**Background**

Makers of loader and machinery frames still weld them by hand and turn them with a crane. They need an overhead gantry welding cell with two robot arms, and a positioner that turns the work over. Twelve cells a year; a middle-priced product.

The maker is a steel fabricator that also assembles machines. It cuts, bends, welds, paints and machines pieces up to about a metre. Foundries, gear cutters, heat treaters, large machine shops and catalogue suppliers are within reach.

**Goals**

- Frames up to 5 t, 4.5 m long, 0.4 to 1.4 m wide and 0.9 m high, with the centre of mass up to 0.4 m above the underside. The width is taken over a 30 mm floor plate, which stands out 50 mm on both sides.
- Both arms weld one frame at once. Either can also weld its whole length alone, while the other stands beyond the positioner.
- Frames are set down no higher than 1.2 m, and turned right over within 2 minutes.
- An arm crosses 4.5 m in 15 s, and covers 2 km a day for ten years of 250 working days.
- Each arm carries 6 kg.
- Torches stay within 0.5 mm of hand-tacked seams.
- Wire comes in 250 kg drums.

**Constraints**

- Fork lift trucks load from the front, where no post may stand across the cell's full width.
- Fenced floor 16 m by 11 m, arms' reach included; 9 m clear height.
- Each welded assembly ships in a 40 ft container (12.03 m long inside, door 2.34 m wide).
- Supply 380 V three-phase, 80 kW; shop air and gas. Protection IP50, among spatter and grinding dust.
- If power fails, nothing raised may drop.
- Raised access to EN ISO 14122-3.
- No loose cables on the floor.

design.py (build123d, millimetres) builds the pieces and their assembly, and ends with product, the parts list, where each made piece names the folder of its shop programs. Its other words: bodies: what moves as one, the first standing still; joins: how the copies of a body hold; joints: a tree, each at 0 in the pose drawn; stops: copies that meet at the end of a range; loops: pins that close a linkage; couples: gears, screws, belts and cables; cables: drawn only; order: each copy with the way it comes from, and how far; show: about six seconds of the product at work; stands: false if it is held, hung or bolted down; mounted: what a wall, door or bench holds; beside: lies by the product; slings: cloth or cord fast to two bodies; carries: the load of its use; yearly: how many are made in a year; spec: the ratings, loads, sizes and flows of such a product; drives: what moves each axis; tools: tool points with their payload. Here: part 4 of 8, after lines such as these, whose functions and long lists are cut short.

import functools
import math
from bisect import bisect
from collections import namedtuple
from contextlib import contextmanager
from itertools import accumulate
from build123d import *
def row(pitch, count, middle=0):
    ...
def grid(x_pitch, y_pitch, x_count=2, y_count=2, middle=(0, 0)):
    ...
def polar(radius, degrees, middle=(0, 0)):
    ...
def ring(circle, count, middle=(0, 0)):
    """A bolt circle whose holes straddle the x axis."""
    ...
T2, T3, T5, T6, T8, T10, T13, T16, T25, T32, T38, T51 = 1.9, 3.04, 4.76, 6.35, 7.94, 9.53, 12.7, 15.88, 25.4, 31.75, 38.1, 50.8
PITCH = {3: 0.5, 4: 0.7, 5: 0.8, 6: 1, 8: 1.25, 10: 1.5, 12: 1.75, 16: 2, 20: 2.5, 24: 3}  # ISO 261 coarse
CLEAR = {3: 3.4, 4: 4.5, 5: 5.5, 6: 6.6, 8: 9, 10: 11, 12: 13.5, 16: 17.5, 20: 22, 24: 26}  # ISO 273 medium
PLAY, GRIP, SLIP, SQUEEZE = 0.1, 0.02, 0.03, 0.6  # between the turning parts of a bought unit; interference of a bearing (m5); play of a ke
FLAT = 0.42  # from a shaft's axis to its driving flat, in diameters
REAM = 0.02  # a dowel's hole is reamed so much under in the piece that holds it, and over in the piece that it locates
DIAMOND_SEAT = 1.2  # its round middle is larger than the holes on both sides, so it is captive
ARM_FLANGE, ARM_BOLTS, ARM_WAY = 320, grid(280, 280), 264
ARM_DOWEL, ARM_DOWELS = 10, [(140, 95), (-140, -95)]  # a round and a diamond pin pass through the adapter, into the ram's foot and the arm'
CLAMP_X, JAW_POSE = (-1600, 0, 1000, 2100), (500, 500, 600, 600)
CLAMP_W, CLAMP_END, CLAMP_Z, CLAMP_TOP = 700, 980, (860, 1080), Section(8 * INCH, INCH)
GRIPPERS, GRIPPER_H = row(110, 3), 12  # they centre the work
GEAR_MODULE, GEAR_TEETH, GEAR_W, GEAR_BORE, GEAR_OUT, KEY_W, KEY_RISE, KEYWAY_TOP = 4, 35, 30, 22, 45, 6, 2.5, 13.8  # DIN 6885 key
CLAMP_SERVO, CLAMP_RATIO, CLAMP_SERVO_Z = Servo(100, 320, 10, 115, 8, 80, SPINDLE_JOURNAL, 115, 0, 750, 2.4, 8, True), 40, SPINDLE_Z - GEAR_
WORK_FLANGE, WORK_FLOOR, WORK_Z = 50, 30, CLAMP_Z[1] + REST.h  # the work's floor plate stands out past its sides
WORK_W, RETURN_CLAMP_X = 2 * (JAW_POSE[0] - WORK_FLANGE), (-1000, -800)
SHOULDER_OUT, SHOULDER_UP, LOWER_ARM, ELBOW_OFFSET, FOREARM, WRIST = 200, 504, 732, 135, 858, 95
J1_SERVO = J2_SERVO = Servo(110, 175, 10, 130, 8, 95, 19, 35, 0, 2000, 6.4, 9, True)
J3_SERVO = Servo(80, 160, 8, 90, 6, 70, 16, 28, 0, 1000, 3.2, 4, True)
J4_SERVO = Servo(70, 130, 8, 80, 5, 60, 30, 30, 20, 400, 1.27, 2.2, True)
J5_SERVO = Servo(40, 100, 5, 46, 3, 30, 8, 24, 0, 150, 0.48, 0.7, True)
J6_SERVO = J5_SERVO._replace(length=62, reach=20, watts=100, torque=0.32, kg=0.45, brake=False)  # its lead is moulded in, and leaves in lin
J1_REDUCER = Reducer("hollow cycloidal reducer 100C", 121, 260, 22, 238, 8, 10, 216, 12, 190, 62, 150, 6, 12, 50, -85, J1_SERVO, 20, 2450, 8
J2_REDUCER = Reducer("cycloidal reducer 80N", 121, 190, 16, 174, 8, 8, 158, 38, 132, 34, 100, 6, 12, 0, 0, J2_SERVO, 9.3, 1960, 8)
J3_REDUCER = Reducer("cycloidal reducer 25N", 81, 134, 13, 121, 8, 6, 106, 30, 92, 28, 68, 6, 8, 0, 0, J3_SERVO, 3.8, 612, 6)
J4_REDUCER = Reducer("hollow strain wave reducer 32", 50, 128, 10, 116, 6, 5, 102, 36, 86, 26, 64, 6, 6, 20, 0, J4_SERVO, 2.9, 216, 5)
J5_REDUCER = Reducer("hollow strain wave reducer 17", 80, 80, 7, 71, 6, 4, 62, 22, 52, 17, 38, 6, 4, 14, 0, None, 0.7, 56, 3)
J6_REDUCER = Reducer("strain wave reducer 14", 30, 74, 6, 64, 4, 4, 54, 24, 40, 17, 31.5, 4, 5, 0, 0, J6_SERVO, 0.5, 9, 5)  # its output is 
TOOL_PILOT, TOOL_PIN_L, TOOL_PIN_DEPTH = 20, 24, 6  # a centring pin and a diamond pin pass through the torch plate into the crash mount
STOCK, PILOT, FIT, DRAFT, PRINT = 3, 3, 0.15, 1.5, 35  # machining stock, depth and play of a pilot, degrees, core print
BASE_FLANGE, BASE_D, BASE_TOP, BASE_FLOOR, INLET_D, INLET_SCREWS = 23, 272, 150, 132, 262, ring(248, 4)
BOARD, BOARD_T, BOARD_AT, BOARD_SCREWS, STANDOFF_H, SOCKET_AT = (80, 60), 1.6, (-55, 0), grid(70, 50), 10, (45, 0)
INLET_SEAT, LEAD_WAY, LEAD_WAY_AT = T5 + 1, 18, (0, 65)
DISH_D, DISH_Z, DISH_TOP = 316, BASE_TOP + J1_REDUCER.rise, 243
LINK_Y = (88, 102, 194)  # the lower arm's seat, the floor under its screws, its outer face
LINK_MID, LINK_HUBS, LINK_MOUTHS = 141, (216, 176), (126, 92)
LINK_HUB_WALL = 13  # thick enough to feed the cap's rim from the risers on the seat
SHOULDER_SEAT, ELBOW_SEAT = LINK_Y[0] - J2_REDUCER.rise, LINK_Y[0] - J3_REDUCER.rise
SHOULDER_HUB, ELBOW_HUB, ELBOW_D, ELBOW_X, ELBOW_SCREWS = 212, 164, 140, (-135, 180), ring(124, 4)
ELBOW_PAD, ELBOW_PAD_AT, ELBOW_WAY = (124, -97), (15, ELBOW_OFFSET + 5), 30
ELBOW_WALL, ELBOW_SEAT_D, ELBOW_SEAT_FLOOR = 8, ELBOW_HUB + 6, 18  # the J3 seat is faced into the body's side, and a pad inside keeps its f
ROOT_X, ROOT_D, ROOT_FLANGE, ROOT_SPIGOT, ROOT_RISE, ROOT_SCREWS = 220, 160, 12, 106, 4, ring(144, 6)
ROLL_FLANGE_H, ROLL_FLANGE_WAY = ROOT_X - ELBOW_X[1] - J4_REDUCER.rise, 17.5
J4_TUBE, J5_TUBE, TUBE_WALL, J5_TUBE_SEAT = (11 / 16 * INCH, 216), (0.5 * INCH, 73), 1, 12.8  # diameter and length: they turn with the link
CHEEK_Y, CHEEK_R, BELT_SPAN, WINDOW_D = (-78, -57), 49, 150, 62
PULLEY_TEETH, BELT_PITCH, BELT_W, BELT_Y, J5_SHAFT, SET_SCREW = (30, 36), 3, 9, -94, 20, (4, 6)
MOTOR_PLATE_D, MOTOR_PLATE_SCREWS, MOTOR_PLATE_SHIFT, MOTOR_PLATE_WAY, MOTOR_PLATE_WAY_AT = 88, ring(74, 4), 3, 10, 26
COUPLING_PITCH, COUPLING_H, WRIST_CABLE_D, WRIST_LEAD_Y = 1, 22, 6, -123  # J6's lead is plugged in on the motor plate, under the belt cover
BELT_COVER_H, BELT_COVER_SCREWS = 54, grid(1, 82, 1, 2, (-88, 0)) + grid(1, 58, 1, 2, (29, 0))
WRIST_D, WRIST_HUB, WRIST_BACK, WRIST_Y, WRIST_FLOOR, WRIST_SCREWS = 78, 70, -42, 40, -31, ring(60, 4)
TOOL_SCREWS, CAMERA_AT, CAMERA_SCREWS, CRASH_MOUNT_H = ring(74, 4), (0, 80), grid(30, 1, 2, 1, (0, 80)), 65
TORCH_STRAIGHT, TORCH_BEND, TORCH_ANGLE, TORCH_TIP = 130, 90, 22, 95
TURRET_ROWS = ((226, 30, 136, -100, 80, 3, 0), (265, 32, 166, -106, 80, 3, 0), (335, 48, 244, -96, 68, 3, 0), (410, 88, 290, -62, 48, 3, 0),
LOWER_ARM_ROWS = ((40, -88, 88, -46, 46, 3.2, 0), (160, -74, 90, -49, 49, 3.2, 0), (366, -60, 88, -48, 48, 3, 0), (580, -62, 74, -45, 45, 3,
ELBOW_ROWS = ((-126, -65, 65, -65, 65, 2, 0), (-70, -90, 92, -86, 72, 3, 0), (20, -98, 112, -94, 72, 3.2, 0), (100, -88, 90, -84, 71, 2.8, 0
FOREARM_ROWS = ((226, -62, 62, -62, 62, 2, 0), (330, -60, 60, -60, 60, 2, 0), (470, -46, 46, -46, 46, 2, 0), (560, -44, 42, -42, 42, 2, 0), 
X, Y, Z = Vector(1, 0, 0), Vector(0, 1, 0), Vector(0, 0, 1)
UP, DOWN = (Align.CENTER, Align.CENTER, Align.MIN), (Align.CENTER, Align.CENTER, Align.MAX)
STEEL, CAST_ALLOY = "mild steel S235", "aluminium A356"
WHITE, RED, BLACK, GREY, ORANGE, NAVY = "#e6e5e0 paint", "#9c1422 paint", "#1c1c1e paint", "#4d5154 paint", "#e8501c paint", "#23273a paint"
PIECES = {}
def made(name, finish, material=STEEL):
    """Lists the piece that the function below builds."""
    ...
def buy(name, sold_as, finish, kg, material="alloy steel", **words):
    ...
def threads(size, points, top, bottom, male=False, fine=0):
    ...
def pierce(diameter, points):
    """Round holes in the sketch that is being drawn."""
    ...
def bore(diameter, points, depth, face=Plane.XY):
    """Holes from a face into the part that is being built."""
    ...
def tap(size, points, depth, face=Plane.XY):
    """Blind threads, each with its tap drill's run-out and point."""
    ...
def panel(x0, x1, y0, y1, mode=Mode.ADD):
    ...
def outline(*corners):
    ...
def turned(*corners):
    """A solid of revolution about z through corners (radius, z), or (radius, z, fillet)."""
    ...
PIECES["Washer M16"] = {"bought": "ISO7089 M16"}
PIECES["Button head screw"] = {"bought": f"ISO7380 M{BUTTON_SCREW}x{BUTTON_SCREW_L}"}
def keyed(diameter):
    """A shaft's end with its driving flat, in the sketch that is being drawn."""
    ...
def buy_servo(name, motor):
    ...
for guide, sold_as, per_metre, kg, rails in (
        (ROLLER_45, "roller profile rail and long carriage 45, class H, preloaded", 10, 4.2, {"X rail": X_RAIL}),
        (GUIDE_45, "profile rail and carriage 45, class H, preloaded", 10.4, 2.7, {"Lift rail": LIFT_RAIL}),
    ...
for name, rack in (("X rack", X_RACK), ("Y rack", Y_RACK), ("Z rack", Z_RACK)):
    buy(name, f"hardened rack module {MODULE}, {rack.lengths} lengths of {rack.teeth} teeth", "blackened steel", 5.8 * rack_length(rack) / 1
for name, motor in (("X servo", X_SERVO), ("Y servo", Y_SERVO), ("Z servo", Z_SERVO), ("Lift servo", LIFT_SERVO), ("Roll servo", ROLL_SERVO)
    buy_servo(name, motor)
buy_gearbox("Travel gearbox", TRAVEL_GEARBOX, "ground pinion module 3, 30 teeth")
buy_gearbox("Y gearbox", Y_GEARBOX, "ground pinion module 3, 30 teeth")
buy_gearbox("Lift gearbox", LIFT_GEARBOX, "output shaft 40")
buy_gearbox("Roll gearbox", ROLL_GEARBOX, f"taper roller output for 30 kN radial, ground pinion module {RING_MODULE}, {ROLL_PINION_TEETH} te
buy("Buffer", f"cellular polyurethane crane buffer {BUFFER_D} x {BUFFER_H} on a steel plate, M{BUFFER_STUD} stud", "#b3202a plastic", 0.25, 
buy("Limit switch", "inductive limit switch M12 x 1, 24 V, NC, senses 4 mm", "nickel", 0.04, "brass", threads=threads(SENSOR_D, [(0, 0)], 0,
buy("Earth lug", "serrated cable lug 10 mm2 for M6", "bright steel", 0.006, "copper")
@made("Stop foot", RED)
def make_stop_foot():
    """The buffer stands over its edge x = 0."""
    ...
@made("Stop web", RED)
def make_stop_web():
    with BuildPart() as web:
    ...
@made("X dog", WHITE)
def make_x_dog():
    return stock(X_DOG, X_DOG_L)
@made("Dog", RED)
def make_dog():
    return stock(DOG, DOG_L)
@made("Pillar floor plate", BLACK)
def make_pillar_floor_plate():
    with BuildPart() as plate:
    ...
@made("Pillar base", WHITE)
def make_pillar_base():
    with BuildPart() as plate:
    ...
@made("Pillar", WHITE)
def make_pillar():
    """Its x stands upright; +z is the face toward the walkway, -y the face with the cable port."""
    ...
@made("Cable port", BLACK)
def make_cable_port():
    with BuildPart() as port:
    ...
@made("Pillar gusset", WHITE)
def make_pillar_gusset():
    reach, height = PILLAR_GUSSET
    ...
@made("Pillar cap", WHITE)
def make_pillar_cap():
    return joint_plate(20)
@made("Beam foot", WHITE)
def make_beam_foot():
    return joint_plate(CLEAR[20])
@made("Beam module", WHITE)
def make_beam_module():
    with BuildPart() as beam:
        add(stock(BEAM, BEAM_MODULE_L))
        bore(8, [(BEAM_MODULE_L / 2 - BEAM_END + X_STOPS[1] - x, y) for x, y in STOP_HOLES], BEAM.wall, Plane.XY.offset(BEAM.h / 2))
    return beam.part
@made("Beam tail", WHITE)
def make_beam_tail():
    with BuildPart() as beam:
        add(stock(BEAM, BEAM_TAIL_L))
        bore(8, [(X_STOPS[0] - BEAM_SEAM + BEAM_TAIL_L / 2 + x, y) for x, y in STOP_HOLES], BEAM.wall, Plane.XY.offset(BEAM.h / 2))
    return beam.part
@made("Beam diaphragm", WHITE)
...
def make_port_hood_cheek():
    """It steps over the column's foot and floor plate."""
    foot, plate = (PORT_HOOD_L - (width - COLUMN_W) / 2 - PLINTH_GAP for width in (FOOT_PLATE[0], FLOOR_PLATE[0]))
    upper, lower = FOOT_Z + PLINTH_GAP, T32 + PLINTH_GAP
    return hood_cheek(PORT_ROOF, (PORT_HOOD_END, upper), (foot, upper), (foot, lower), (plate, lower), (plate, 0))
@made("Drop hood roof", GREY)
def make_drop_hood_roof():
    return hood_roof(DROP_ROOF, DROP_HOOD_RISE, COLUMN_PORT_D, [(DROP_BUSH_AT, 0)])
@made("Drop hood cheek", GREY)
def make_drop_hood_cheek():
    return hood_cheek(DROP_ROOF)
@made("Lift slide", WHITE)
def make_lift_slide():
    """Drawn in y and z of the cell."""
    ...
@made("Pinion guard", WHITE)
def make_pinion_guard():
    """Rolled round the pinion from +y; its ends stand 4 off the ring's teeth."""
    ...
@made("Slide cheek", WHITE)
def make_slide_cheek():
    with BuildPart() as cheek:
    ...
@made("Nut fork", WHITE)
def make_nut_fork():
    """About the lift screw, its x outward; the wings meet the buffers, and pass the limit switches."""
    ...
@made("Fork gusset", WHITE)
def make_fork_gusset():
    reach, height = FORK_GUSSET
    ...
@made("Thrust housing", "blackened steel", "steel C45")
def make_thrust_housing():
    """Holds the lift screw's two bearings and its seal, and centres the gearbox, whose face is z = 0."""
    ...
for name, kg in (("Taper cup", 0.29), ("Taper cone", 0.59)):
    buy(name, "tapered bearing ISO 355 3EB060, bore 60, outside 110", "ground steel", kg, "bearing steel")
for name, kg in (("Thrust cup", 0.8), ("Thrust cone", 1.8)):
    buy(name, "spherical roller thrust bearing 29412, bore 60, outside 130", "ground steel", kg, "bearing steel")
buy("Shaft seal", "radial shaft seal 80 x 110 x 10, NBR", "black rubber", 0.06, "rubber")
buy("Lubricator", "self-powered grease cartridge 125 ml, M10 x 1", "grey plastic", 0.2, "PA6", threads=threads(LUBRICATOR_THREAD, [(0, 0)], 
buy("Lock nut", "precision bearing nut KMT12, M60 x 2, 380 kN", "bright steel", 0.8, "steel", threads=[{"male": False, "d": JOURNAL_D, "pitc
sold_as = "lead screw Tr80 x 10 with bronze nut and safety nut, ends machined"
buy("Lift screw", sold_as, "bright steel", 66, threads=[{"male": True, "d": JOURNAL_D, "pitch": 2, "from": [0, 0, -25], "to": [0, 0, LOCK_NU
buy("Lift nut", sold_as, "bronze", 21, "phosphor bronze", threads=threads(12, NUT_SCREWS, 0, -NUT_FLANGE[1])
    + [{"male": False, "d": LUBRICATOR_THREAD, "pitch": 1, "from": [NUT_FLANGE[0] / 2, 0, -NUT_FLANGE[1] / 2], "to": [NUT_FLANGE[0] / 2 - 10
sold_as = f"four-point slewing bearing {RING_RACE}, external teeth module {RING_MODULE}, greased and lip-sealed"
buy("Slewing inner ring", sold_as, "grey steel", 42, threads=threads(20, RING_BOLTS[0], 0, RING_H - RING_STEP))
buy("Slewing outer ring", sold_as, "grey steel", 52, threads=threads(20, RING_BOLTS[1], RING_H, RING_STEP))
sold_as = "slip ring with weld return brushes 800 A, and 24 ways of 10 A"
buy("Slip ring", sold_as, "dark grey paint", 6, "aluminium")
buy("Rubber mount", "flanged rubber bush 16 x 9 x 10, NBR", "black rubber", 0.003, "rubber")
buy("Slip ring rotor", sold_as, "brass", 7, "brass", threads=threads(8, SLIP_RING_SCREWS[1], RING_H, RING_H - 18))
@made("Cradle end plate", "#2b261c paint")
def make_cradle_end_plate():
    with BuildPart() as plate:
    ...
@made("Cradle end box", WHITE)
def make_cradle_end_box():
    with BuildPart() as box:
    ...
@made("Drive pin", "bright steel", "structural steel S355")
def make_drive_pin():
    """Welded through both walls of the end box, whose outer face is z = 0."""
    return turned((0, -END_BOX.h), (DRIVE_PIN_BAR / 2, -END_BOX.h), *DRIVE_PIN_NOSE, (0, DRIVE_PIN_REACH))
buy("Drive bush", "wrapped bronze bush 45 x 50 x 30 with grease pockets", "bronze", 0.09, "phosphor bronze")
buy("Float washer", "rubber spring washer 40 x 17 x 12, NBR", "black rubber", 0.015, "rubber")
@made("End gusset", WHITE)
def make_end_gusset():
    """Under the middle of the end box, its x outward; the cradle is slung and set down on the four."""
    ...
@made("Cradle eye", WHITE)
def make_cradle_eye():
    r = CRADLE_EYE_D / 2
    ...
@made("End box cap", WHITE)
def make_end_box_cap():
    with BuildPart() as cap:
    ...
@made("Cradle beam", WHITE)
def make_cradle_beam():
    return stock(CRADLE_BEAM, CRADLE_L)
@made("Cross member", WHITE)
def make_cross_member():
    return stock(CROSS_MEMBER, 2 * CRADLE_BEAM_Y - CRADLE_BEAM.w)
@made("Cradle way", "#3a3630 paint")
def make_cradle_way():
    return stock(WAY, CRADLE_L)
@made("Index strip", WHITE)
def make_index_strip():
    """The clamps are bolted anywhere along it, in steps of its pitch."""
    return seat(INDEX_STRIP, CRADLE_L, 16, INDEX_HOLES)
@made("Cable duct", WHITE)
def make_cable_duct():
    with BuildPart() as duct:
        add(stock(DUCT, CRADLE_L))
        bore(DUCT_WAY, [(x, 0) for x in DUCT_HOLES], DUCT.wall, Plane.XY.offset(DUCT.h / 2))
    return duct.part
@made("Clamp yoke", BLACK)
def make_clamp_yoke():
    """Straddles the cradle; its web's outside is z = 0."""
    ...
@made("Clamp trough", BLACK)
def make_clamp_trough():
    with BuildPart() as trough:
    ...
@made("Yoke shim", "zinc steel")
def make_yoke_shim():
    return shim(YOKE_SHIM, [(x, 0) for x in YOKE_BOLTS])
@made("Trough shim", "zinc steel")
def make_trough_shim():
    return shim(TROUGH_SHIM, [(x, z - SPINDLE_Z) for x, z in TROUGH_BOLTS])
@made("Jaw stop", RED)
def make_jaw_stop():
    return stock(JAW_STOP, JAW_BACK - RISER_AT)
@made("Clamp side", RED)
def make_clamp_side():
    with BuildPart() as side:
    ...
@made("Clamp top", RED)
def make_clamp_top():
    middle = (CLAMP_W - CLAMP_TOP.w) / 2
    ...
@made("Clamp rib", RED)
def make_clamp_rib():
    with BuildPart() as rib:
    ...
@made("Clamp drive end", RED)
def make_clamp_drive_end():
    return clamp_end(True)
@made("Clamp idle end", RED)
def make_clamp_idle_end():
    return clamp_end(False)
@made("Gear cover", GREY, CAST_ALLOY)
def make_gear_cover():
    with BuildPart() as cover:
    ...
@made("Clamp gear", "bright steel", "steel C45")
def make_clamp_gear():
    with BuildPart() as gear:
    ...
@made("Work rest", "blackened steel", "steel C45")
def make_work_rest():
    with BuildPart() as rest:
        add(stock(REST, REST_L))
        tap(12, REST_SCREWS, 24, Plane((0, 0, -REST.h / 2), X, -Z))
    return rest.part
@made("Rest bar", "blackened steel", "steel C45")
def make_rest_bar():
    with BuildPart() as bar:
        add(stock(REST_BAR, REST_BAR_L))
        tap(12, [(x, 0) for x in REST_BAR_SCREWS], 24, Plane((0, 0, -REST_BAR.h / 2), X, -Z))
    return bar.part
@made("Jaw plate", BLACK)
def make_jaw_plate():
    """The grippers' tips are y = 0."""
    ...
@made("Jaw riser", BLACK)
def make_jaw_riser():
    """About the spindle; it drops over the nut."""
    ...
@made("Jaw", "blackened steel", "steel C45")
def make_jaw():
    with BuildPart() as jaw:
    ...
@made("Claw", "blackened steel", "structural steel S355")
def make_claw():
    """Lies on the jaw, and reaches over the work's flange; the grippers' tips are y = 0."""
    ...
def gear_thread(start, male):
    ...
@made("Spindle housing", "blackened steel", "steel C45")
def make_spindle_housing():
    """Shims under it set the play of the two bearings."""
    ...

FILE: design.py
@functools.cache
def make_workpiece():
    """A customer's tacked loader frame, drawn where it lies; its underside is z = 0."""
    nose, deck, crest, web = -2240, 370, 535, 30
    with BuildPart() as work:
        for y, end in ((WORK_W / 2 - web, 440), (-WORK_W / 2, 440), (150, -1900), (-150 - web, -1900)):
            with BuildSketch(Plane.XZ.offset(-y)) as side:
                outline((nose, 0), (end, 0), *([(end, crest), (-720, crest), (-1060, deck)] if end > 0 else [(end, deck)]), (nose, deck))
                if end > 0:
                    fillet(side.vertices().sort_by_distance((end, crest, 0))[0], 70)
                with Locations((nose, deck / 2)):
                    Circle(deck / 2)
                for d, x, z in ((80, nose, deck / 2), (120, -1860, 165), (120, -1380, 165), (190, -915, 160), (190, 0, 150), (100, -235, 325), (100, 250, 420)):
                    pierce(d, [(x, z)])
            extrude(amount=-web)
        with BuildSketch(Plane.XZ):  # floor, deck and bulkhead
            outline((-1990, 0), (420, 0), (420, 20), (-1970, 20), (-1970, deck - 40), (-1050, deck - 40), (-710, crest - 40), (-300, crest - 40), (-300, crest - 20), (-715, crest - 20), (-1055, deck - 20), (-1990, deck - 20))
        extrude(amount=WORK_W / 2 - web, both=True)
        with BuildSketch():
            panel(-1990, 420, -WORK_W / 2 - WORK_FLANGE, WORK_W / 2 + WORK_FLANGE)
        extrude(amount=WORK_FLOOR)
        for y in (WORK_W / 2 - 2 * web, WORK_W / 2 - 190):  # cylinder lugs
            with BuildSketch(Plane.XZ.offset(-y)) as lug:
                outline((-1060, deck - 30), (-710, crest - 30), (-500, crest - 25), (-1030, 660))
                fillet(lug.vertices().sort_by(Axis.Y)[-1], 70)
                pierce(40, [(-950, 550)])
            extrude(amount=-web)
    return work.part


sold_as = "lead screw Tr40 x 7, right- and left-hand, with two bronze nuts, ends machined"
buy("Clamp spindle", sold_as, "bright steel", 17.5, threads=gear_thread(CLAMP_END + GEAR_OUT + GEAR_W, True))
buy("Clamp nut", sold_as, "bronze", 1.1, "phosphor bronze")
for name, kg in (("Clamp bearing cup", 0.08), ("Clamp bearing cone", 0.15)):
    buy(name, "tapered bearing ISO 355 3DB030, bore 30, outside 62, greased", "ground steel", kg, "bearing steel")
for pose in set(JAW_POSE):
    buy(f"Inner bellows {2 * pose}", "round bellows 55 x 95 with a zip seam, a flange and a clip, spatter-proof fabric, 90 to 850 long", "black rubber", 0.3, "fabric", flexible=True)
    buy(f"Outer bellows {2 * pose}", "round bellows 90 x 130 with a zip seam, a flange and a clip, spatter-proof fabric, 70 to 720 long", "black rubber", 0.4, "fabric", flexible=True)
buy("Return clamp", "screw-type weld return clamp 600 A", "brass", 1.1, "brass")
buy("Gripper", "serrated carbide gripper 24 across flats, M10 stud", "grey steel", 0.06, threads=threads(10, [(0, 0)], 0, -GRIPPER_H, True))
sold_as = f"geared AC servo motor {CLAMP_SERVO.watts} W 400 V, {CLAMP_RATIO} to 1, drive built in, absolute encoder, thermal protector, 24 V spring brake, keyed shaft"
buy("Clamp servo", sold_as, "black paint", 0.75 * CLAMP_SERVO.kg, "aluminium")
buy("Clamp servo shaft", sold_as, "bright steel", 0.25 * CLAMP_SERVO.kg, threads=gear_thread(T25 + GEAR_OUT + GEAR_W, True))
buy("Gear nut", "self-locking thin nut M22 x 1.5", "zinc steel", 0.05, "steel", threads=gear_thread(0, False))
buy("Workpiece", "customer's tacked weldment", "#2a2b30 paint", 1450, "steel", prop=True)


# ================================================================ sculpted bodies of the arm
def section(x, y0, y1, z0, z1, n, mid, slope, side):
    """The outline across X at x: y0 to y1 wide at height mid, z0 to z1 high. n: 2 an ellipse, 3 full, 6 nearly square; (above, below) if they differ. Both halves lean in from mid by slope, the draft."""
    y, half, edges = (y0 + y1) / 2, (y1 - y0) / 2, []
    for high, power in zip((z1 - mid, z0 - mid), n if isinstance(n, tuple) else (n, n)):
        if abs(high) < 1e-6:
            edges.append(Edge.make_line((x, y1, mid), (x, y0, mid)))
            continue
        lean = min(slope * abs(high), 0.6 * half)
        turns = [k * math.pi / 400 for k in range(401)]
        rise = [abs(math.sin(t)) ** (2 / power) if 0 < k < 400 else 0 for k, t in enumerate(turns)]
        fine = [Vector(x, y + (half - lean * r) * math.copysign(abs(math.cos(t)) ** (2 / power), math.cos(t)), mid + high * r) for t, r in zip(turns, rise)]
        run = [0, *accumulate((b - a).length for a, b in zip(fine, fine[1:]))]
        spots = [(bisect(run, s := run[-1] * k / 12) - 1, s) for k in range(1, 12)]
        points = [fine[0], *(fine[i] + (fine[i + 1] - fine[i]) * ((s - run[i]) / (run[i + 1] - run[i])) for i, s in spots), fine[-1]]
        ways = [Vector(0, -lean, way * high).normalized() * (run[-1] / 12) for way in (1, -1)]
        edges.append(Edge.make_spline(points, ways, parameters=list(range(13)), scale=False))
    return Wire([edges[side < 0], Edge.make_line((x, y0, mid), (x, y1, mid))] if side else edges)


def rounded(s, depth, how):
    """Rows that close the end s over depth: a "dome", a barrel about "y" or "z" (which narrows at its tip, for draft), or "flat" with an edge of that radius."""
    x, y0, y1, z0, z1, n, mid = s
    y, out = (y0 + y1) / 2, []
    for f in (0.12, 0.2, 0.3, 0.4, 0.5, 0.6, 0.7, 0.8, 0.87, 0.93, 0.97, 0.99, 1):
        fy, fz = {"dome": (f, f), "y": (1, f), "z": (f, 1 - (1 - f) ** 4 * 1.3), "flat": (1, 1)}[how]
        edge = abs(depth) * (1 - f) * (how == "flat")
        out.append((x + depth * (1 - math.sqrt(1 - f * f)), y + (y0 - y) * fy + edge, y + (y1 - y) * fy - edge, mid + (z0 - mid) * fz + edge, mid + (z1 - mid) * fz - edge, n, mid))
    return out


def even(rows):
    """Rows at even steps, on curves that pass through the given ones and never overshoot them: a loft through uneven sections bulges."""
    flat = [(*r[:5], *(r[5] if isinstance(r[5], tuple) else (r[5], r[5])), r[6]) for r in rows]
    steps = [math.hypot(b[0] - a[0], max(abs(v - u) for u, v in zip(a[1:5], b[1:5]))) for a, b in zip(flat, flat[1:])]
    rates = [[(v - u) / h for u, v in zip(a, b)] for a, b, h in zip(flat, flat[1:], steps)]
    slopes = [rates[0], *([2 * p * q / (p + q) if p * q > 0 else 0 for p, q in zip(a, b)] for a, b in zip(rates, rates[1:])), rates[-1]]
    out, count = [], min(max(round(sum(steps) / 15), 20), 40)
    for i in range(count):
        s, k = i * sum(steps) / (count - 1), 0
        while k < len(steps) - 1 and s > steps[k]:
            s, k = s - steps[k], k + 1
        t, h = s / steps[k], steps[k]
        r = [(1 + 2 * t) * (1 - t) ** 2 * a + t * (1 - t) ** 2 * h * p + t * t * (3 - 2 * t) * b + t * t * (t - 1) * h * q for a, b, p, q in zip(flat[k], flat[k + 1], slopes[k], slopes[k + 1])]
        out.append((*r[:5], (r[5], r[6]), r[7]))
    return out


def laid(rows, wall, start, end, past):
    rows = [(*r[:5], r[5] if len(r) > 5 else 2.5, r[6] if len(r) > 6 else (r[3] + r[4]) / 2) for r in rows]
    if wall:
        slope = lambda k, i: (rows[min(k + 1, len(rows) - 1)][i] - rows[max(k - 1, 0)][i]) / (rows[min(k + 1, len(rows) - 1)][0] - rows[max(k - 1, 0)][0])
        rows = [(r[0], *(r[i] + wall * math.hypot(1, slope(k, i)) * (1 if i % 2 else -1) for i in range(1, 5)), *r[5:]) for k, r in enumerate(rows)]
    for way, how in ((1, start), (-1, end)):
        first, rest = (rows[0], rows[1:]) if way > 0 else (rows[-1], rows[-2::-1])
        first = (first[0] + way * (wall if how else -past * bool(wall)), *first[1:])
        rows = ((rounded(first, way * max(how[0] - wall, 1), how[1]) if how else [first]) + rest)[::way]
    return even(rows)


def body(rows, wall=0.0, start=None, end=None, side=0, past=1.0, draft=1.5, at=Plane.XY):
    """A smooth solid along X through rows (x, y0, y1, z0, z1, n, mid); n and mid may be left off; mid = z0 (a flat bottom) is for solid bodies with square or dome ends only.
    start, end: (depth, "dome", "y", "z" or "flat") closes that end inside the first or last x, round or with an edge radius, and the next row lies further in than depth; None cuts it square and leaves it open.
    With wall: the room inside, which runs past an open end. side: 1 or -1 gives only what lies above or below mid; a room then reaches 1 past it, so that a half shell is the one less the other. at: where X, Y and Z lie."""
    rows = [(*r[:6], r[6] - side * bool(wall)) for r in laid(rows, wall, start, end, past)]
    near = [(rows[max(k - 1, 0)], rows[min(k + 1, len(rows) - 1)]) for k in range(len(rows))]
    steep = [min(math.hypot(1, max(abs(b[1] - a[1]), abs(b[2] - a[2])) / (b[0] - a[0])), 4) for a, b in near]
    return Solid.make_loft([at * section(*r, math.tan(math.radians(draft)) * s, side) for r, s in zip(rows, steep)])


def roofed(length, diameter, z0, z1, at):
    """A round or oblong pad along z whose ends lean by the draft from the parting y = 0."""
    r, rise = diameter / 2 + 1, (diameter / 2 + 1) * math.tan(math.radians(DRAFT))
    with BuildPart() as pad:
        with BuildSketch(Plane.YZ):
            outline((-r, z0), (0, z0 - rise), (r, z0), (r, z1), (0, z1 + rise), (-r, z1))
        extrude(amount=length / 2 + r, both=True)
        with BuildSketch(Plane.XY.offset(z0 - 10)):
            SlotCenterToCenter(length, diameter) if length else Circle(diameter / 2)
        extrude(amount=z1 - z0 + 20, mode=Mode.INTERSECT)
    return at.location * pad.part


def barrel(diameter, z0, z1, edge, at):
    """A hub along the mould's pull, drafted both ways from z = 0."""
    r, lean = diameter / 2, math.tan(math.radians(DRAFT))
    return at.location * turned((0, z0), (r + z0 * lean, z0, edge[0]), (r, 0), (r - z1 * lean, z1, edge[1]), (0, z1))


def plug(d0, d1, z0, z1, at):
    """A core's round leg and print."""
    return at.location * turned((0, z0), (d0 / 2, z0), (d1 / 2, z1), (0, z1))


def facing(origin, x, z):
    return Plane(origin=origin, x_dir=x, z_dir=z)


Cut = namedtuple("Cut", "d floor top cored at", defaults=[0, (0, 0)])  # a round pocket, in heights from its face
Relief = namedtuple("Relief", "d floor top rim")  # behind a flange, from its rim down to d
Casting = namedtuple("Casting", "outside core cuts")  # cuts: each milled face with its pockets
HIGH = 9  # over the stock on a cast face


def cast_and_mill(casting):
    """Puts the casting into the part that is being built, and cuts its seats."""
    add(casting.outside)
    if casting.core:
        add(casting.core, mode=Mode.SUBTRACT)
    for face, cuts in casting.cuts:
        for cut in cuts:
            if isinstance(cut, Relief):
                add(face.location * turned((cut.d / 2, cut.floor), (cut.rim, cut.floor), (cut.rim, cut.top), (cut.d / 2, cut.top)), mode=Mode.SUBTRACT)
            else:
                bore(cut.d, [cut.at], cut.top - cut.floor, face.offset(cut.top))


def case_holes(reducer):
    return ring(reducer.circle, reducer.count)


def output_holes(reducer):
    return ring(reducer.out_circle, reducer.out_count)


def output_dowel(reducer):
    return [(reducer.out_circle / 2, 0)]


# ================================================================ arm castings
BASE_UP, BASE_DOWN = Plane.XY.offset(BASE_TOP), facing((0, 0, 0), X, -Z)


@functools.cache
def base_casting():
    r, top = BASE_D / 2, BASE_TOP + PILOT + STOCK
    with BuildPart() as outside:
        with BuildSketch(Plane.XY.offset(-STOCK)):
            RectangleRounded(ARM_FLANGE, ARM_FLANGE, 20)
        extrude(amount=BASE_FLANGE + STOCK + 2, taper=2)
        add(turned((0, 0), (r + 14, 0), (r + 14, BASE_FLANGE - 2), (r, BASE_FLANGE + 12, 12), (r - 5, top, 10), (0, top)))
    core = turned((0, -PRINT), (r - 21, -PRINT), (r - 18, -STOCK), (r - 23, BASE_FLOOR, 10), (0, BASE_FLOOR))
    spot = BASE_FLANGE - BASE_TOP
    return Casting(outside.part, core, [
        (BASE_DOWN, [Cut(460, 0, STOCK + 1, 220), Cut(INLET_D + 1, -INLET_SEAT, 0, 220)]),
        (BASE_UP, [Cut(BASE_D, PILOT, PILOT + STOCK + 1), Cut(J1_REDUCER.out + FIT, 0, PILOT), Cut(J1_REDUCER.bore, BASE_FLOOR - BASE_TOP - 1, 0)] + [Cut(30, spot, spot + 3, 0, at) for at in ARM_BOLTS])])

@made("Arm base", NAVY, CAST_ALLOY)
def make_arm_base():
    with BuildPart() as base:
        cast_and_mill(base_casting())
        bore(CLEAR[16], ARM_BOLTS, 30, Plane.XY.offset(BASE_FLANGE + 4))
        bore(ARM_DOWEL + REAM, ARM_DOWELS, 30, Plane.XY.offset(BASE_FLANGE + 4))
        bore(CLEAR[12], output_holes(J1_REDUCER), 30, BASE_UP)
        bore(J1_REDUCER.dowel - REAM, output_dowel(J1_REDUCER), 30, BASE_UP)
        tap(5, INLET_SCREWS, 13, BASE_DOWN.offset(-INLET_SEAT))
    return base.part


SHOULDER = facing((SHOULDER_OUT, 0, SHOULDER_UP), X, Y)
DISH_UP, DISH_DOWN = facing((J1_REDUCER.offset, 0, DISH_TOP), X, Z), facing((0, 0, DISH_Z), X, -Z)


@functools.cache
def turret_casting():
    upright, seat, bore_d = facing((0, 0, 0), Z, Y), SHOULDER_SEAT, J2_REDUCER.body
    neck_room = body(((256, *TURRET_ROWS[1][1:]), (300, 38, 204, -102, 75, 3, 0), *TURRET_ROWS[2:]), 11, at=upright)
    outside = body(TURRET_ROWS, at=upright) + roofed(0, DISH_D, DISH_Z - 1.5, DISH_TOP + 1, Plane.XY) + barrel(SHOULDER_HUB, -50, seat + STOCK, (12, 4), SHOULDER)
    core = neck_room + barrel(SHOULDER_HUB - 24, -38, seat - 22, (6, 3), SHOULDER) + plug(bore_d - 5, bore_d - 9, 0, seat + PRINT, SHOULDER) + plug(bore_d + 2, bore_d + 6, -50 - PRINT, 0, SHOULDER)
    return Casting(outside, core, [
        (DISH_DOWN, [Cut(DISH_D + 4, 0, HIGH), Cut(J1_REDUCER.body + FIT, -J1_REDUCER.depth - 1, 0), Cut(J1_REDUCER.bore, DISH_Z - DISH_TOP - HIGH, -J1_REDUCER.depth - 1)]),
        (DISH_UP, [Cut(152, 0, HIGH), Cut(J1_SERVO.pilot + FIT, -PILOT, 0), Cut(40, -20, -PILOT)]),
        (SHOULDER.offset(seat), [Cut(SHOULDER_HUB + 4, 0, STOCK + 1, bore_d - 12), Cut(bore_d + FIT, -24, 0, bore_d - 12)])])


@made("Turret", ORANGE, CAST_ALLOY)
def make_turret():
    with BuildPart() as turret:
        cast_and_mill(turret_casting())
        tap(10, case_holes(J1_REDUCER), 21, DISH_DOWN)
        bore(8, ring(J1_SERVO.circle, 4), DISH_TOP - DISH_Z, DISH_UP)
        bore(8, case_holes(J2_REDUCER), 26, SHOULDER.offset(SHOULDER_SEAT))
    return turret.part


LINK_ENDS = ((0, J2_REDUCER), (LOWER_ARM, J3_REDUCER))
LINK_IN, LINK_OUT = facing((0, LINK_Y[0], 0), Z, -Y), facing((0, LINK_Y[2], 0), Z, Y)


def cap_screws(mouth):
    return ring(mouth + 16, 4)


@functools.cache
def lower_arm_casting():
    along, low, high = facing((0, LINK_MID, 0), Z, Y), LINK_Y[0] - PILOT - STOCK - LINK_MID, LINK_Y[2] + STOCK - LINK_MID
    outside, core, inner, outer = body(LOWER_ARM_ROWS, at=along), body(LOWER_ARM_ROWS, 8, at=along), [], []
    for (z, reducer), hub, mouth in zip(LINK_ENDS, LINK_HUBS, LINK_MOUTHS):
        at = facing((0, LINK_MID, z), X, Y)
        outside += barrel(hub, low, high, (10, 16), at)
        core += barrel(hub - 2 * LINK_HUB_WALL, LINK_Y[1] + 2.5 - LINK_MID, high - 15, (5, 8), at) + plug(mouth + 4, mouth, 0, high + PRINT, at) + plug(0.4 * mouth - 4, 0.4 * mouth, low - PRINT, 0, at)
        inner += [Cut(hub, PILOT, PILOT + STOCK + 1, 0.3 * mouth, (z, 0)), Cut(reducer.out + FIT, 0, PILOT, 0.3 * mouth, (z, 0))]
        outer += [Cut(hub, 0, STOCK + 1, mouth - 4, (z, 0)), Cut(mouth - 4, LINK_Y[1] - LINK_Y[2], LINK_Y[1] - LINK_Y[2] + 3.5, 0.3 * mouth, (z, 0))]
    return Casting(outside, core, [(LINK_IN, inner), (LINK_OUT, outer)])


@made("Lower arm", ORANGE, CAST_ALLOY)
def make_lower_arm():
    with BuildPart() as link:
        cast_and_mill(lower_arm_casting())
        for (z, reducer), mouth in zip(LINK_ENDS, LINK_MOUTHS):
            bore(CLEAR[reducer.out_screw], output_holes(reducer), 20, facing((0, LINK_Y[0], z), X, -Y))
            bore(reducer.dowel - REAM, output_dowel(reducer), 20, facing((0, LINK_Y[0], z), X, -Y))
            bore(5, cap_screws(mouth), 16, facing((0, LINK_Y[2], z), X, Y))
    return link.part


ELBOW_SIDE = facing((0, 0, 0), X, Y)
ELBOW_FRONT, ELBOW_BACK = facing((ELBOW_X[1], 0, ELBOW_OFFSET), -Z, X), facing((ELBOW_X[0], 0, ELBOW_OFFSET), Z, -X)


@functools.cache
def elbow_casting():
    along, seat, bore_d = facing((0, 0, ELBOW_OFFSET), X, Y), ELBOW_SEAT, J3_REDUCER.body
    pad = along.shift_origin((ELBOW_PAD_AT[0], 0, ELBOW_PAD_AT[1]))  # flat for a load on the elbow
    rims = [roofed(0, ELBOW_D, -24, STOCK, ELBOW_FRONT), roofed(0, ELBOW_D, -18, STOCK, ELBOW_BACK)]
    outside = body(ELBOW_ROWS, at=along) + rims + barrel(ELBOW_HUB, -52, seat + STOCK, (10, 3), ELBOW_SIDE)
    outside += barrel(ELBOW_PAD[0], ELBOW_PAD[1], 10, (4, 2), pad)
    floor, r, rise = seat - ELBOW_SEAT_FLOOR, (ELBOW_SEAT_D - ELBOW_WALL) / 2, ELBOW_SEAT_FLOOR + ELBOW_WALL
    backing = ELBOW_SIDE.location * turned((0, floor), (r, floor, 10), (r + rise, floor + rise), (0, floor + rise))
    core = body(ELBOW_ROWS, ELBOW_WALL, at=along) - rims - backing + barrel(ELBOW_HUB - 20, -42, floor, (5, 2), ELBOW_SIDE) + barrel(ELBOW_PAD[0] - 2 * ELBOW_WALL, ELBOW_PAD[1] + ELBOW_WALL, 10, (3, 2), pad)
    core += [plug(bore_d - 5, bore_d - 9, 0, seat + PRINT, ELBOW_SIDE), plug(bore_d + 4, bore_d + 8, -52 - PRINT, 0, ELBOW_SIDE), plug(96, 96, -40, PRINT, ELBOW_FRONT), plug(104, 104, -40, PRINT, ELBOW_BACK)]
    return Casting(outside, core, [
        (ELBOW_SIDE.offset(seat), [Cut(ELBOW_SEAT_D, 0, 15, bore_d - 12), Cut(bore_d + FIT, -20, 0, bore_d - 12)]),
        (ELBOW_FRONT, [Cut(ELBOW_D + 4, 0, 6, 92), Cut(J4_REDUCER.body + FIT, -28, 0, 92)]),
        (ELBOW_BACK, [Cut(ELBOW_D + 4, 0, 6, 100)])])


@made("Elbow", ORANGE, CAST_ALLOY)
def make_elbow():
    with BuildPart() as elbow:
        cast_and_mill(elbow_casting())
        bore(6, case_holes(J3_REDUCER), 21, ELBOW_SIDE.offset(ELBOW_SEAT))
        tap(5, case_holes(J4_REDUCER), 12, ELBOW_FRONT)
        tap(5, ELBOW_SCREWS, 10, ELBOW_BACK)
    return elbow.part


ROOT = facing((ROOT_X, 0, 0), Y, -X)
CHEEK_OUT, CHEEK_IN = facing((FOREARM, CHEEK_Y[0], 0), X, -Y), facing((FOREARM, CHEEK_Y[1], 0), X, Y)


@functools.cache
def forearm_casting():
    end = dict(end=(36, "dome"))
    cheek = roofed(BELT_SPAN, 2 * CHEEK_R, CHEEK_Y[0] - CHEEK_Y[1] - 2, 2, CHEEK_OUT.shift_origin((FOREARM - BELT_SPAN / 2, CHEEK_Y[0], 0)))
    outside = body(FOREARM_ROWS, **end) + cheek + roofed(0, ROOT_D, -ROOT_FLANGE - 2, 2, ROOT)
    core = body(((250, *FOREARM_ROWS[0][1:]), *FOREARM_ROWS[1:]), 7, **end) - cheek + plug(100, 100, -40, PRINT + 15, ROOT) + plug(WINDOW_D, WINDOW_D, -40, PRINT, CHEEK_OUT.shift_origin((FOREARM - BELT_SPAN, CHEEK_Y[0], 0)))
    return Casting(outside, core, [
        (CHEEK_OUT, [Cut(130, 0, 5, 0, (x, 0)) for x in row(BELT_SPAN / 2, 3, -BELT_SPAN / 2)]),
        (CHEEK_IN, [Cut(J5_REDUCER.flange + 6, 0, 5), Cut(J5_REDUCER.body + FIT, CHEEK_Y[0] - CHEEK_Y[1] - 0.5, 0)]),
        (ROOT, [Cut(ROOT_D + 4, 0, 6, 96), Cut(ROOT_SPIGOT + FIT, -5, 0, 96), Relief(130, -ROOT_FLANGE - 6, -ROOT_FLANGE, ROOT_D)])])


@made("Forearm", ORANGE, CAST_ALLOY)
def make_forearm():
    with BuildPart() as forearm:
        cast_and_mill(forearm_casting())
        bore(CLEAR[6], ROOT_SCREWS, 20, ROOT)
        tap(4, case_holes(J5_REDUCER), 11, CHEEK_IN)
        tap(4, [(x - BELT_SPAN, y) for x, y in MOTOR_PLATE_SCREWS] + BELT_COVER_SCREWS, 10, CHEEK_OUT)
    return forearm.part


WRIST_FRONT = facing((WRIST - J6_REDUCER.rise, 0, 0), Y, X)
WRIST_IN, WRIST_OUT = facing((0, -WRIST_Y, 0), X, -Y), facing((0, WRIST_Y, 0), X, Y)


@functools.cache
def wrist_casting():
    r, back = WRIST_D / 2, WRIST_BACK - WRIST + J6_REDUCER.rise
    shell = WRIST_FRONT.location * turned((0, back), (20, back + 3), (r - 1, back + 12, 14), (r - 1, -10), (0, -10))
    outside = shell + roofed(0, WRIST_D, -22, 2, WRIST_FRONT) + roofed(0, WRIST_HUB, -2 * WRIST_Y - 4, 2, WRIST_OUT)
    core = WRIST_FRONT.location * turned((0, back + 12), (28, back + 16, 5), (28, -28), (24.5, -24), (24.5, PRINT), (0, PRINT)) + plug(50, 50, -WRIST_Y - 10, PRINT, WRIST_OUT)
    return Casting(outside, core, [
        (WRIST_IN, [Cut(WRIST_HUB + 4, 2, 6), Cut(J5_REDUCER.out + FIT, 0, 2)]),
        (WRIST_OUT, [Cut(WRIST_HUB + 4, 0, 4, 46), Cut(48, WRIST_FLOOR - WRIST_Y, -WRIST_Y - 8)]),
        (WRIST_FRONT, [Cut(WRIST_D + 4, 0, 4, 46), Cut(J6_REDUCER.body + FIT, -29, 0, 46)])])


@made("Wrist", ORANGE, CAST_ALLOY)
def make_wrist():
    with BuildPart() as wrist:
        cast_and_mill(wrist_casting())
        bore(CLEAR[4], output_holes(J5_REDUCER), 12, WRIST_IN)
        bore(J5_REDUCER.dowel - REAM, output_dowel(J5_REDUCER), 12, WRIST_IN)
        bore(J5_TUBE_SEAT, [(0, 0)], 12, WRIST_IN)
        tap(3, WRIST_SCREWS, 8, WRIST_OUT)
        tap(4, case_holes(J6_REDUCER), 12, WRIST_FRONT)
    return wrist.part


# ================================================================ arm: small pieces
SHEET_ALLOY, BAR_ALLOY = "aluminium 5052-H32", "aluminium 6061-T6"


def cap(diameter, size, screws, way=0):
    with BuildPart() as disc:
        with BuildSketch():
            Circle(diameter / 2)
            pierce(CLEAR[size], screws)
            if way:
                pierce(way, [(0, 0)])
        extrude(amount=T3 / 2, both=True)
    return disc.part


@made("Shoulder cap", BLACK, SHEET_ALLOY)
def make_shoulder_cap():
    return cap(LINK_MOUTHS[0] + 32, 5, cap_screws(LINK_MOUTHS[0]))


@made("Elbow cap", BLACK, SHEET_ALLOY)
def make_elbow_cap():
    return cap(LINK_MOUTHS[1] + 30, 5, cap_screws(LINK_MOUTHS[1]))


@made("Elbow back cover", BLACK, SHEET_ALLOY)
def make_elbow_back_cover():
    return cap(ELBOW_D - 1, 5, ELBOW_SCREWS, ELBOW_WAY)


@made("Wrist cap", BLACK, SHEET_ALLOY)
def make_wrist_cap():
    return cap(WRIST_HUB, 3, WRIST_SCREWS)


@made("Inlet plate", "zinc steel")
def make_inlet_plate():
    with BuildPart() as plate:
        with BuildSketch():
            Circle(INLET_D / 2)
            pierce(CLEAR[5], INLET_SCREWS)
            pierce(3, [(BOARD_AT[0] + x, BOARD_AT[1] + y) for x, y in BOARD_SCREWS])
            pierce(4, grid(52, 52, middle=SOCKET_AT))
            pierce(54, [SOCKET_AT])
            pierce(LEAD_WAY, [LEAD_WAY_AT])
        extrude(amount=T5 / 2, both=True)
    return plate.part


@made("Encoder battery board", "green", "FR4")
def make_encoder_battery_board():
    with BuildPart() as board:
        with BuildSketch():
            Rectangle(*BOARD)
            pierce(3.2, BOARD_SCREWS)
            pierce(2.6, [(-23.25, 6), (23.25, -6)])  # pegs of the AA cell holder
        extrude(amount=BOARD_T)
    return board.part


@functools.cache
def make_board_spacer():
    return turned((1.6, 0), (3, 0), (3, STANDOFF_H), (1.6, STANDOFF_H))


@functools.cache
def make_arm_socket():
    with BuildPart() as socket:
        with BuildSketch():
            RectangleRounded(64, 64, 6)
            pierce(CLEAR[4], grid(52, 52))
        extrude(amount=4)
        with Locations((0, 0, -20)):
            Cylinder(26.5, 60, align=UP)
        with Locations((26, 0, 30)):  # key
            Box(5, 5, 20)
    return socket.part


@made("Roll flange", "black anodised aluminium", BAR_ALLOY)
def make_roll_flange():
    """Between the J4 reducer, whose face is z = 0, and the forearm."""
    r, face, pilot, spigot, way = ROOT_D / 2, ROLL_FLANGE_H, (J4_REDUCER.out + FIT) / 2, ROOT_SPIGOT / 2, ROLL_FLANGE_WAY / 2
    with BuildPart() as flange:
        add(turned((way, 0), (pilot, 0), (pilot, 0.5 - PILOT), (pilot + 0.5, -PILOT), (r - 0.5, -PILOT), (r, 0.5 - PILOT), (r, face), (spigot, face), (spigot, face + ROOT_RISE - 0.5), (spigot - 0.5, face + ROOT_RISE), (way, face + ROOT_RISE)))
        bore(CLEAR[6], output_holes(J4_REDUCER), 30, Plane.XY.offset(face + ROOT_RISE))
        bore(J4_REDUCER.dowel - REAM, output_dowel(J4_REDUCER), 30, Plane.XY.offset(face + ROOT_RISE))
        bore(6, ROOT_SCREWS, 30, Plane.XY.offset(face))
    return flange.part


def cable_tube(diameter, length):
    with BuildPart() as tube:
        with BuildSketch():
            Circle(diameter / 2)
            pierce(diameter - 2 * TUBE_WALL, [(0, 0)])
        extrude(amount=-length)
    return tube.part


@made("J4 cable tube", "stainless steel", "stainless steel 304")
def make_j4_cable_tube():
    return cable_tube(*J4_TUBE)


@made("J5 cable tube", "stainless steel", "stainless steel 304")
def make_j5_cable_tube():
    return cable_tube(*J5_TUBE)


@functools.cache
def make_wrist_coupling():
    """With both its plugs; the plate's face is z = 0."""
    r = MOTOR_PLATE_WAY / 2
    return turned((0, -20), (r - 1, -20), (r - 1, -T5), (r, -T5), (r, 0), (r + 1.5, 0), (r + 1.5, 3), (r - 0.5, 3), (r - 0.5, COUPLING_H), (0, COUPLING_H))


@made("Wrist motor plate", "aluminium", SHEET_ALLOY)
def make_wrist_motor_plate():
    with BuildPart() as plate:
        with BuildSketch():
            Circle(MOTOR_PLATE_D / 2)
            with Locations(*MOTOR_PLATE_SCREWS):  # the plate slides to tension the belt
                SlotCenterToCenter(MOTOR_PLATE_SHIFT, T5, mode=Mode.SUBTRACT)
            pierce(J5_SERVO.screw, ring(J5_SERVO.circle, 4))
            pierce(J5_SERVO.pilot + 0.3, [(0, 0)])
            pierce(MOTOR_PLATE_WAY, [(0, MOTOR_PLATE_WAY_AT)])  # tapped for J6's coupling
        extrude(amount=T5 / 2, both=True)
    return plate.part


@made("Belt cover", ORANGE, "PA12")
def make_belt_cover():
    """Its rim on z = 0, J5 at the origin."""
    with BuildPart() as cover:
        for inset, mode in ((0, Mode.ADD), (3, Mode.SUBTRACT)):
            with BuildPart(mode=Mode.PRIVATE) as dome:
                with BuildSketch():
                    with Locations((-BELT_SPAN / 2, 0)):
                        SlotCenterToCenter(BELT_SPAN, 2 * (CHEEK_R - inset))
                extrude(amount=BELT_COVER_H - inset)
                fillet(dome.edges().group_by(Axis.Z)[-1], 20 - inset)
            add(dome.part, mode=mode)
        with Locations(*BELT_COVER_SCREWS):
            Cylinder(6.5, 32, align=UP)
        lead = Plane((-BELT_SPAN / 2, MOTOR_PLATE_WAY_AT / 2, CHEEK_Y[0] - WRIST_LEAD_Y), (MOTOR_PLATE_WAY_AT, BELT_SPAN, 0), (BELT_SPAN, -MOTOR_PLATE_WAY_AT, 0))
        with BuildSketch(lead):  # a clip keeps J6's lead off the belt
            panel(-5, 5, -3, 7)
            pierce(WRIST_CABLE_D + 0.2, [(0, 0)])
            panel(-2.6, 2.6, -3, 0, Mode.SUBTRACT)
        extrude(amount=6, both=True)
        bore(CLEAR[4], BELT_COVER_SCREWS, 12, Plane.XY.offset(12))
        bore(8, BELT_COVER_SCREWS, BELT_COVER_H, Plane.XY.offset(BELT_COVER_H + 12))
    return cover.part


@made("Torch plate", "black anodised aluminium", BAR_ALLOY)
def make_torch_plate():
    with BuildPart() as plate:
        with BuildSketch():
            Circle(45)
            with Locations((0, CAMERA_AT[1] - 20)):
                RectangleRounded(50, 80, 8)
            pierce(CLEAR[J6_REDUCER.out_screw], output_holes(J6_REDUCER))
            pierce(TOOL_PILOT - REAM, [(0, 0)])
            pierce(DIAMOND_SEAT * J6_REDUCER.dowel - REAM, output_dowel(J6_REDUCER))
            pierce(CLEAR[4], CAMERA_SCREWS)
            pierce(5, TOOL_SCREWS)
        extrude(amount=T8 / 2, both=True)
    return plate.part


# ================================================================ arm: bought units
def output_depth(reducer):
    return min(reducer.rise - reducer.lip / 2 - 2, 2.3 * reducer.out_screw)


def input_diameter(reducer):
    return reducer.motor.shaft + 10 if reducer.motor else J5_SHAFT


def carries_motor(reducer):
    return reducer.motor and not reducer.offset


@functools.cache
def make_reducer(reducer):
    """Sealed case with the output bearing: its flange's seat on z = 0, the output toward +z."""
    back = facing((0, 0, -reducer.depth), X, -Z)
    with BuildPart() as case:
        Cylinder(reducer.body / 2, reducer.depth, align=DOWN)
        chamfer(case.edges().group_by(Axis.Z)[0], 0.8)
        Cylinder(reducer.flange / 2, reducer.lip, align=UP)
        Cylinder(reducer.out / 2 + 3, reducer.rise - PILOT - 2, align=UP)  # seat of the lip seal
        bore(CLEAR[reducer.screw], case_holes(reducer), reducer.lip, Plane.XY.offset(reducer.lip))
        bore(reducer.out + 2 * PLAY, [(0, 0)], reducer.rise - reducer.lip / 2, Plane.XY.offset(reducer.rise))
        bore(input_diameter(reducer) + 2 * PLAY, [(reducer.offset, 0)], reducer.depth + reducer.lip / 2, back)
        if reducer.offset:
            Hole(reducer.bore / 2)
        if carries_motor(reducer):
            bore(reducer.motor.pilot + PLAY, [(0, 0)], 3, back)
            bore(reducer.motor.screw, ring(reducer.motor.circle, 4), 2.2 * reducer.motor.screw, back)
    return case.part


@functools.cache
def make_reducer_output(reducer):
    with BuildPart() as output:
        with Locations((0, 0, reducer.rise)):
            Cylinder(reducer.out / 2, reducer.rise - reducer.lip / 2 - PLAY, align=DOWN)
        chamfer(output.edges().group_by(Axis.Z)[-1], 0.6)
        bore(reducer.out_screw, output_holes(reducer), output_depth(reducer), Plane.XY.offset(reducer.rise))
        bore(reducer.dowel + REAM, output_dowel(reducer), 1.5 * reducer.dowel + 1, Plane.XY.offset(reducer.rise))
        if reducer.bore:
            Hole(reducer.bore / 2)
        if reducer == J6_REDUCER:
            bore(TOOL_PILOT, [(0, 0)], TOOL_PIN_DEPTH, Plane.XY.offset(reducer.rise))
    return output.part


@functools.cache
def make_reducer_input(reducer):
    """Input gear or wave generator, about its own axis."""
    motor = reducer.motor
    face = DISH_Z - DISH_TOP if reducer.offset else -reducer.depth
    with BuildPart() as hub:
        with Locations((0, 0, reducer.lip / 2)):
            Cylinder(input_diameter(reducer) / 2, reducer.lip / 2 - face + (-4.5 if motor else 3), align=DOWN)
        with BuildSketch(Plane.XY.offset(face)):
            keyed(motor.shaft + SLIP if motor else J5_SHAFT)
        if motor:
            extrude(amount=motor.reach + 0.5, mode=Mode.SUBTRACT)
        else:
            extrude(amount=BELT_Y - 8 - CHEEK_Y[1] - face)
        if reducer.bore and not reducer.offset:
            Hole(reducer.bore / 2)
    return hub.part


def pulley_radius(count):
    return count * BELT_PITCH / math.tau - 0.38  # HTD 3M: the cords lie 0.38 outside the teeth


def pulley(count, shaft):
    r = pulley_radius(count)
    with BuildPart() as wheel:
        with BuildSketch():
            Circle(r)
            with PolarLocations(r - 0.3, count):
                Circle(0.9, mode=Mode.SUBTRACT)
        extrude(amount=BELT_W / 2 + 1, both=True)
        with Locations((0, 0, BELT_W / 2 + 1.5), (0, 0, -BELT_W / 2 - 1.5)):
            Cylinder(r + 3, 1)
        with BuildSketch():
            keyed(shaft + SLIP)
        extrude(amount=BELT_W, both=True, mode=Mode.SUBTRACT)
        bore(SET_SCREW[0], [(0, 0)], r, Plane.YZ.offset(r))
    return wheel.part


@functools.cache
def make_set_screw():
    size, length = SET_SCREW
    with BuildPart() as screw:
        Cylinder(size / 2, length, align=DOWN)
        chamfer(screw.edges().sort_by(Axis.Z)[0], 0.45)
        with BuildSketch():
            RegularPolygon(size / 4, 6, major_radius=False)
        extrude(amount=-0.4 * length, mode=Mode.SUBTRACT)
    return screw.part


@functools.cache
def make_motor_pulley():
    return pulley(PULLEY_TEETH[0], J5_SERVO.shaft)


@functools.cache
def make_wrist_pulley():
    return pulley(PULLEY_TEETH[1], J5_SHAFT)


@functools.cache
def make_wrist_belt():
    small, large = (pulley_radius(count) for count in PULLEY_TEETH)
    angle = math.degrees(math.acos((small - large) / BELT_SPAN))
    with BuildPart() as belt:
        with BuildSketch():
            for grow, mode in ((1.3, Mode.ADD), (0.02, Mode.SUBTRACT)):
                with BuildLine():
                    far = ThreePointArc(*(polar(large + grow, a) for a in (-angle, 0, angle)))
                    near = ThreePointArc(*(polar(small + grow, a, (-BELT_SPAN, 0)) for a in (angle, 180, -angle)))
                    Line(far @ 1, near @ 0)
                    Line(near @ 1, far @ 0)
                make_face(mode=mode)
        extrude(amount=BELT_W / 2, both=True)
    return belt.part


@functools.cache
def make_crash_mount():
    with BuildPart() as mount:
        add(turned((22, 0), (43, 0), (43, 6), (31, 6), (31, 40), (22, CRASH_MOUNT_H), (10, CRASH_MOUNT_H), (10, CRASH_MOUNT_H - 24), (0, CRASH_MOUNT_H - 24), (0, 6), (22, 6)))
        for size, at in ((TOOL_PILOT, [(0, 0)]), (J6_REDUCER.dowel, output_dowel(J6_REDUCER))):
            bore(size, at, TOOL_PIN_DEPTH, facing((0, 0, 6), X, -Z))
        bore(CLEAR[5], TOOL_SCREWS, 6, Plane.XY.offset(6))
    return mount.part


TORCH_TURN = (TORCH_BEND * (1 - math.cos(math.radians(TORCH_ANGLE))), TORCH_STRAIGHT + TORCH_BEND * math.sin(math.radians(TORCH_ANGLE)))
TORCH_POINT = polar(TORCH_TIP, 90 - TORCH_ANGLE, TORCH_TURN)  # x and z of the nozzle's mouth


@functools.cache
def make_torch():
    with BuildPart() as torch:
        add(turned((0, -20), (10, -20), (10, 0), (19, 0), (19, 70, 8), (10, 95), (10, TORCH_STRAIGHT), (0, TORCH_STRAIGHT)))
        with BuildSketch(Plane.XY.offset(TORCH_STRAIGHT)):
            Circle(10)
        revolve(axis=Axis((TORCH_BEND, 0, TORCH_STRAIGHT), Y), revolution_arc=TORCH_ANGLE)
        with Locations(Location((TORCH_TURN[0], 0, TORCH_TURN[1]), (0, TORCH_ANGLE, 0))):  # neck and gas nozzle
            add(turned((0, 0), (10, 0), (10, 20), (13, 22), (13, TORCH_TIP - 25), (9, TORCH_TIP), (7, TORCH_TIP), (7, TORCH_TIP - 10), (0, TORCH_TIP - 10)))
        with Locations((15, 0, 35)):  # socket of the hose
            Cylinder(14, 35, rotation=(0, 90, 0), align=UP)
    return torch.part


@functools.cache
def make_seam_camera():
    with BuildPart() as camera:
        with BuildSketch():
            with Locations((0, CAMERA_AT[1] - 2)):
                RectangleRounded(48, 44, 6)
        extrude(amount=110)
        bore(14, grid(22, 1, 2, 1, CAMERA_AT), 3, Plane.XY.offset(110))  # windows of laser and lens
        bore(4, CAMERA_SCREWS, 10, Plane.XY.offset(10))
    return camera.part


REDUCERS = (J1_REDUCER, J2_REDUCER, J3_REDUCER, J4_REDUCER, J5_REDUCER, J6_REDUCER)
SERVOS = (J1_SERVO, J2_SERVO, J3_SERVO, J4_SERVO, J5_SERVO, J6_SERVO)
for number, (reducer, motor) in enumerate(zip(REDUCERS, SERVOS), 1):
    sold_as = f"{reducer.kind}, {reducer.ratio} to 1, with output bearing and seals"
    hub_kg = 5e-6 * (input_diameter(reducer) ** 2 - (0 if reducer.offset else reducer.bore) ** 2) * (reducer.depth + reducer.lip / 2)
    buy(f"J{number} reducer", sold_as, "grey steel", 0.67 * reducer.kg - hub_kg, threads=threads(motor.screw, ring(motor.circle, 4), -reducer.depth, 2.2 * motor.screw - reducer.depth) if carries_motor(reducer) else [])
    buy(f"J{number} reducer output", sold_as, "bright steel", 0.33 * reducer.kg, threads=threads(reducer.out_screw, output_holes(reducer), reducer.rise, reducer.rise - output_depth(reducer)))
    buy(f"J{number} reducer input", sold_as, "bright steel", hub_kg)
    buy_servo(f"J{number} servo", motor)
for name, count, shaft, kg in (("Motor pulley", PULLEY_TEETH[0], J5_SERVO.shaft, 0.02), ("Wrist pulley", PULLEY_TEETH[1], J5_SHAFT, 0.025)):
    buy(name, f"flanged belt wheel 3M, {count} teeth, D-bore {shaft}, tapped for a set screw", "aluminium", kg, "aluminium",
        threads=[{"male": False, "d": SET_SCREW[0], "pitch": PITCH[SET_SCREW[0]], "from": [FLAT * shaft, 0, 0], "to": [round(pulley_radius(count), 1), 0, 0]}])

PIECES["Set screw"] = {"bought": "ISO4026 M{}x{}".format(*SET_SCREW)}
buy("Wrist belt", "timing belt HTD 3M, 9 wide, endless, 399 long", "black rubber", 0.01, "rubber")
buy("Wrist coupling", "keyed panel coupling M10 x 1 with two plugs, 9 poles, 2 A", "nickel", 0.015, "brass", threads=threads(MOTOR_PLATE_WAY, [(0, 0)], 0, -T5, True, COUPLING_PITCH))
buy("Board spacer", "spacer sleeve 6 x 3.2 x 10", "white plastic", 0.001, "PA6")
buy("Arm socket", "keyed circular socket, shell 32, 48 poles, 20 A", "dark grey paint", 0.2, "aluminium")
buy("Crash mount", "torch collision sensor 24 V, NC, insulated", "black plastic", 0.7, "aluminium", threads=threads(20, [(0, 0)], CRASH_MOUNT_H, CRASH_MOUNT_H - 24))
# The torch's keyed seat and union nut are drawn as one thread
buy("Torch", "water-cooled MIG/MAG robot torch 500 A, 22 degree neck", "blackened steel", 1.1, "copper", threads=threads(20, [(0, 0)], 0, -20, True))
buy("Seam camera", "line-laser seam sensor 24 V 6 W", "#b01828 paint", 0.45, "aluminium", threads=threads(4, CAMERA_SCREWS, 0, 10))


# ================================================================ putting it together
COPIES, BODIES, STEPS, SOCKETS = {}, {"frame": []}, [[]], {}
Corner = namedtuple("Corner", "body at radius")  # of a cable's way
JOINS, JOINTS, COUPLES, LOOPS, STOPS, DRIVES, SLINGS, CABLES, TOOLS, MOUNTED = ([] for _ in range(10))


def listed(vector):
    return [round(value, 6) + 0 for value in vector]


def unit(*vectors):
    return sum(vectors, Vector()).normalized()


def join(kind, copy, *others):
    JOINS.extend([copy, other, kind] for other in others)
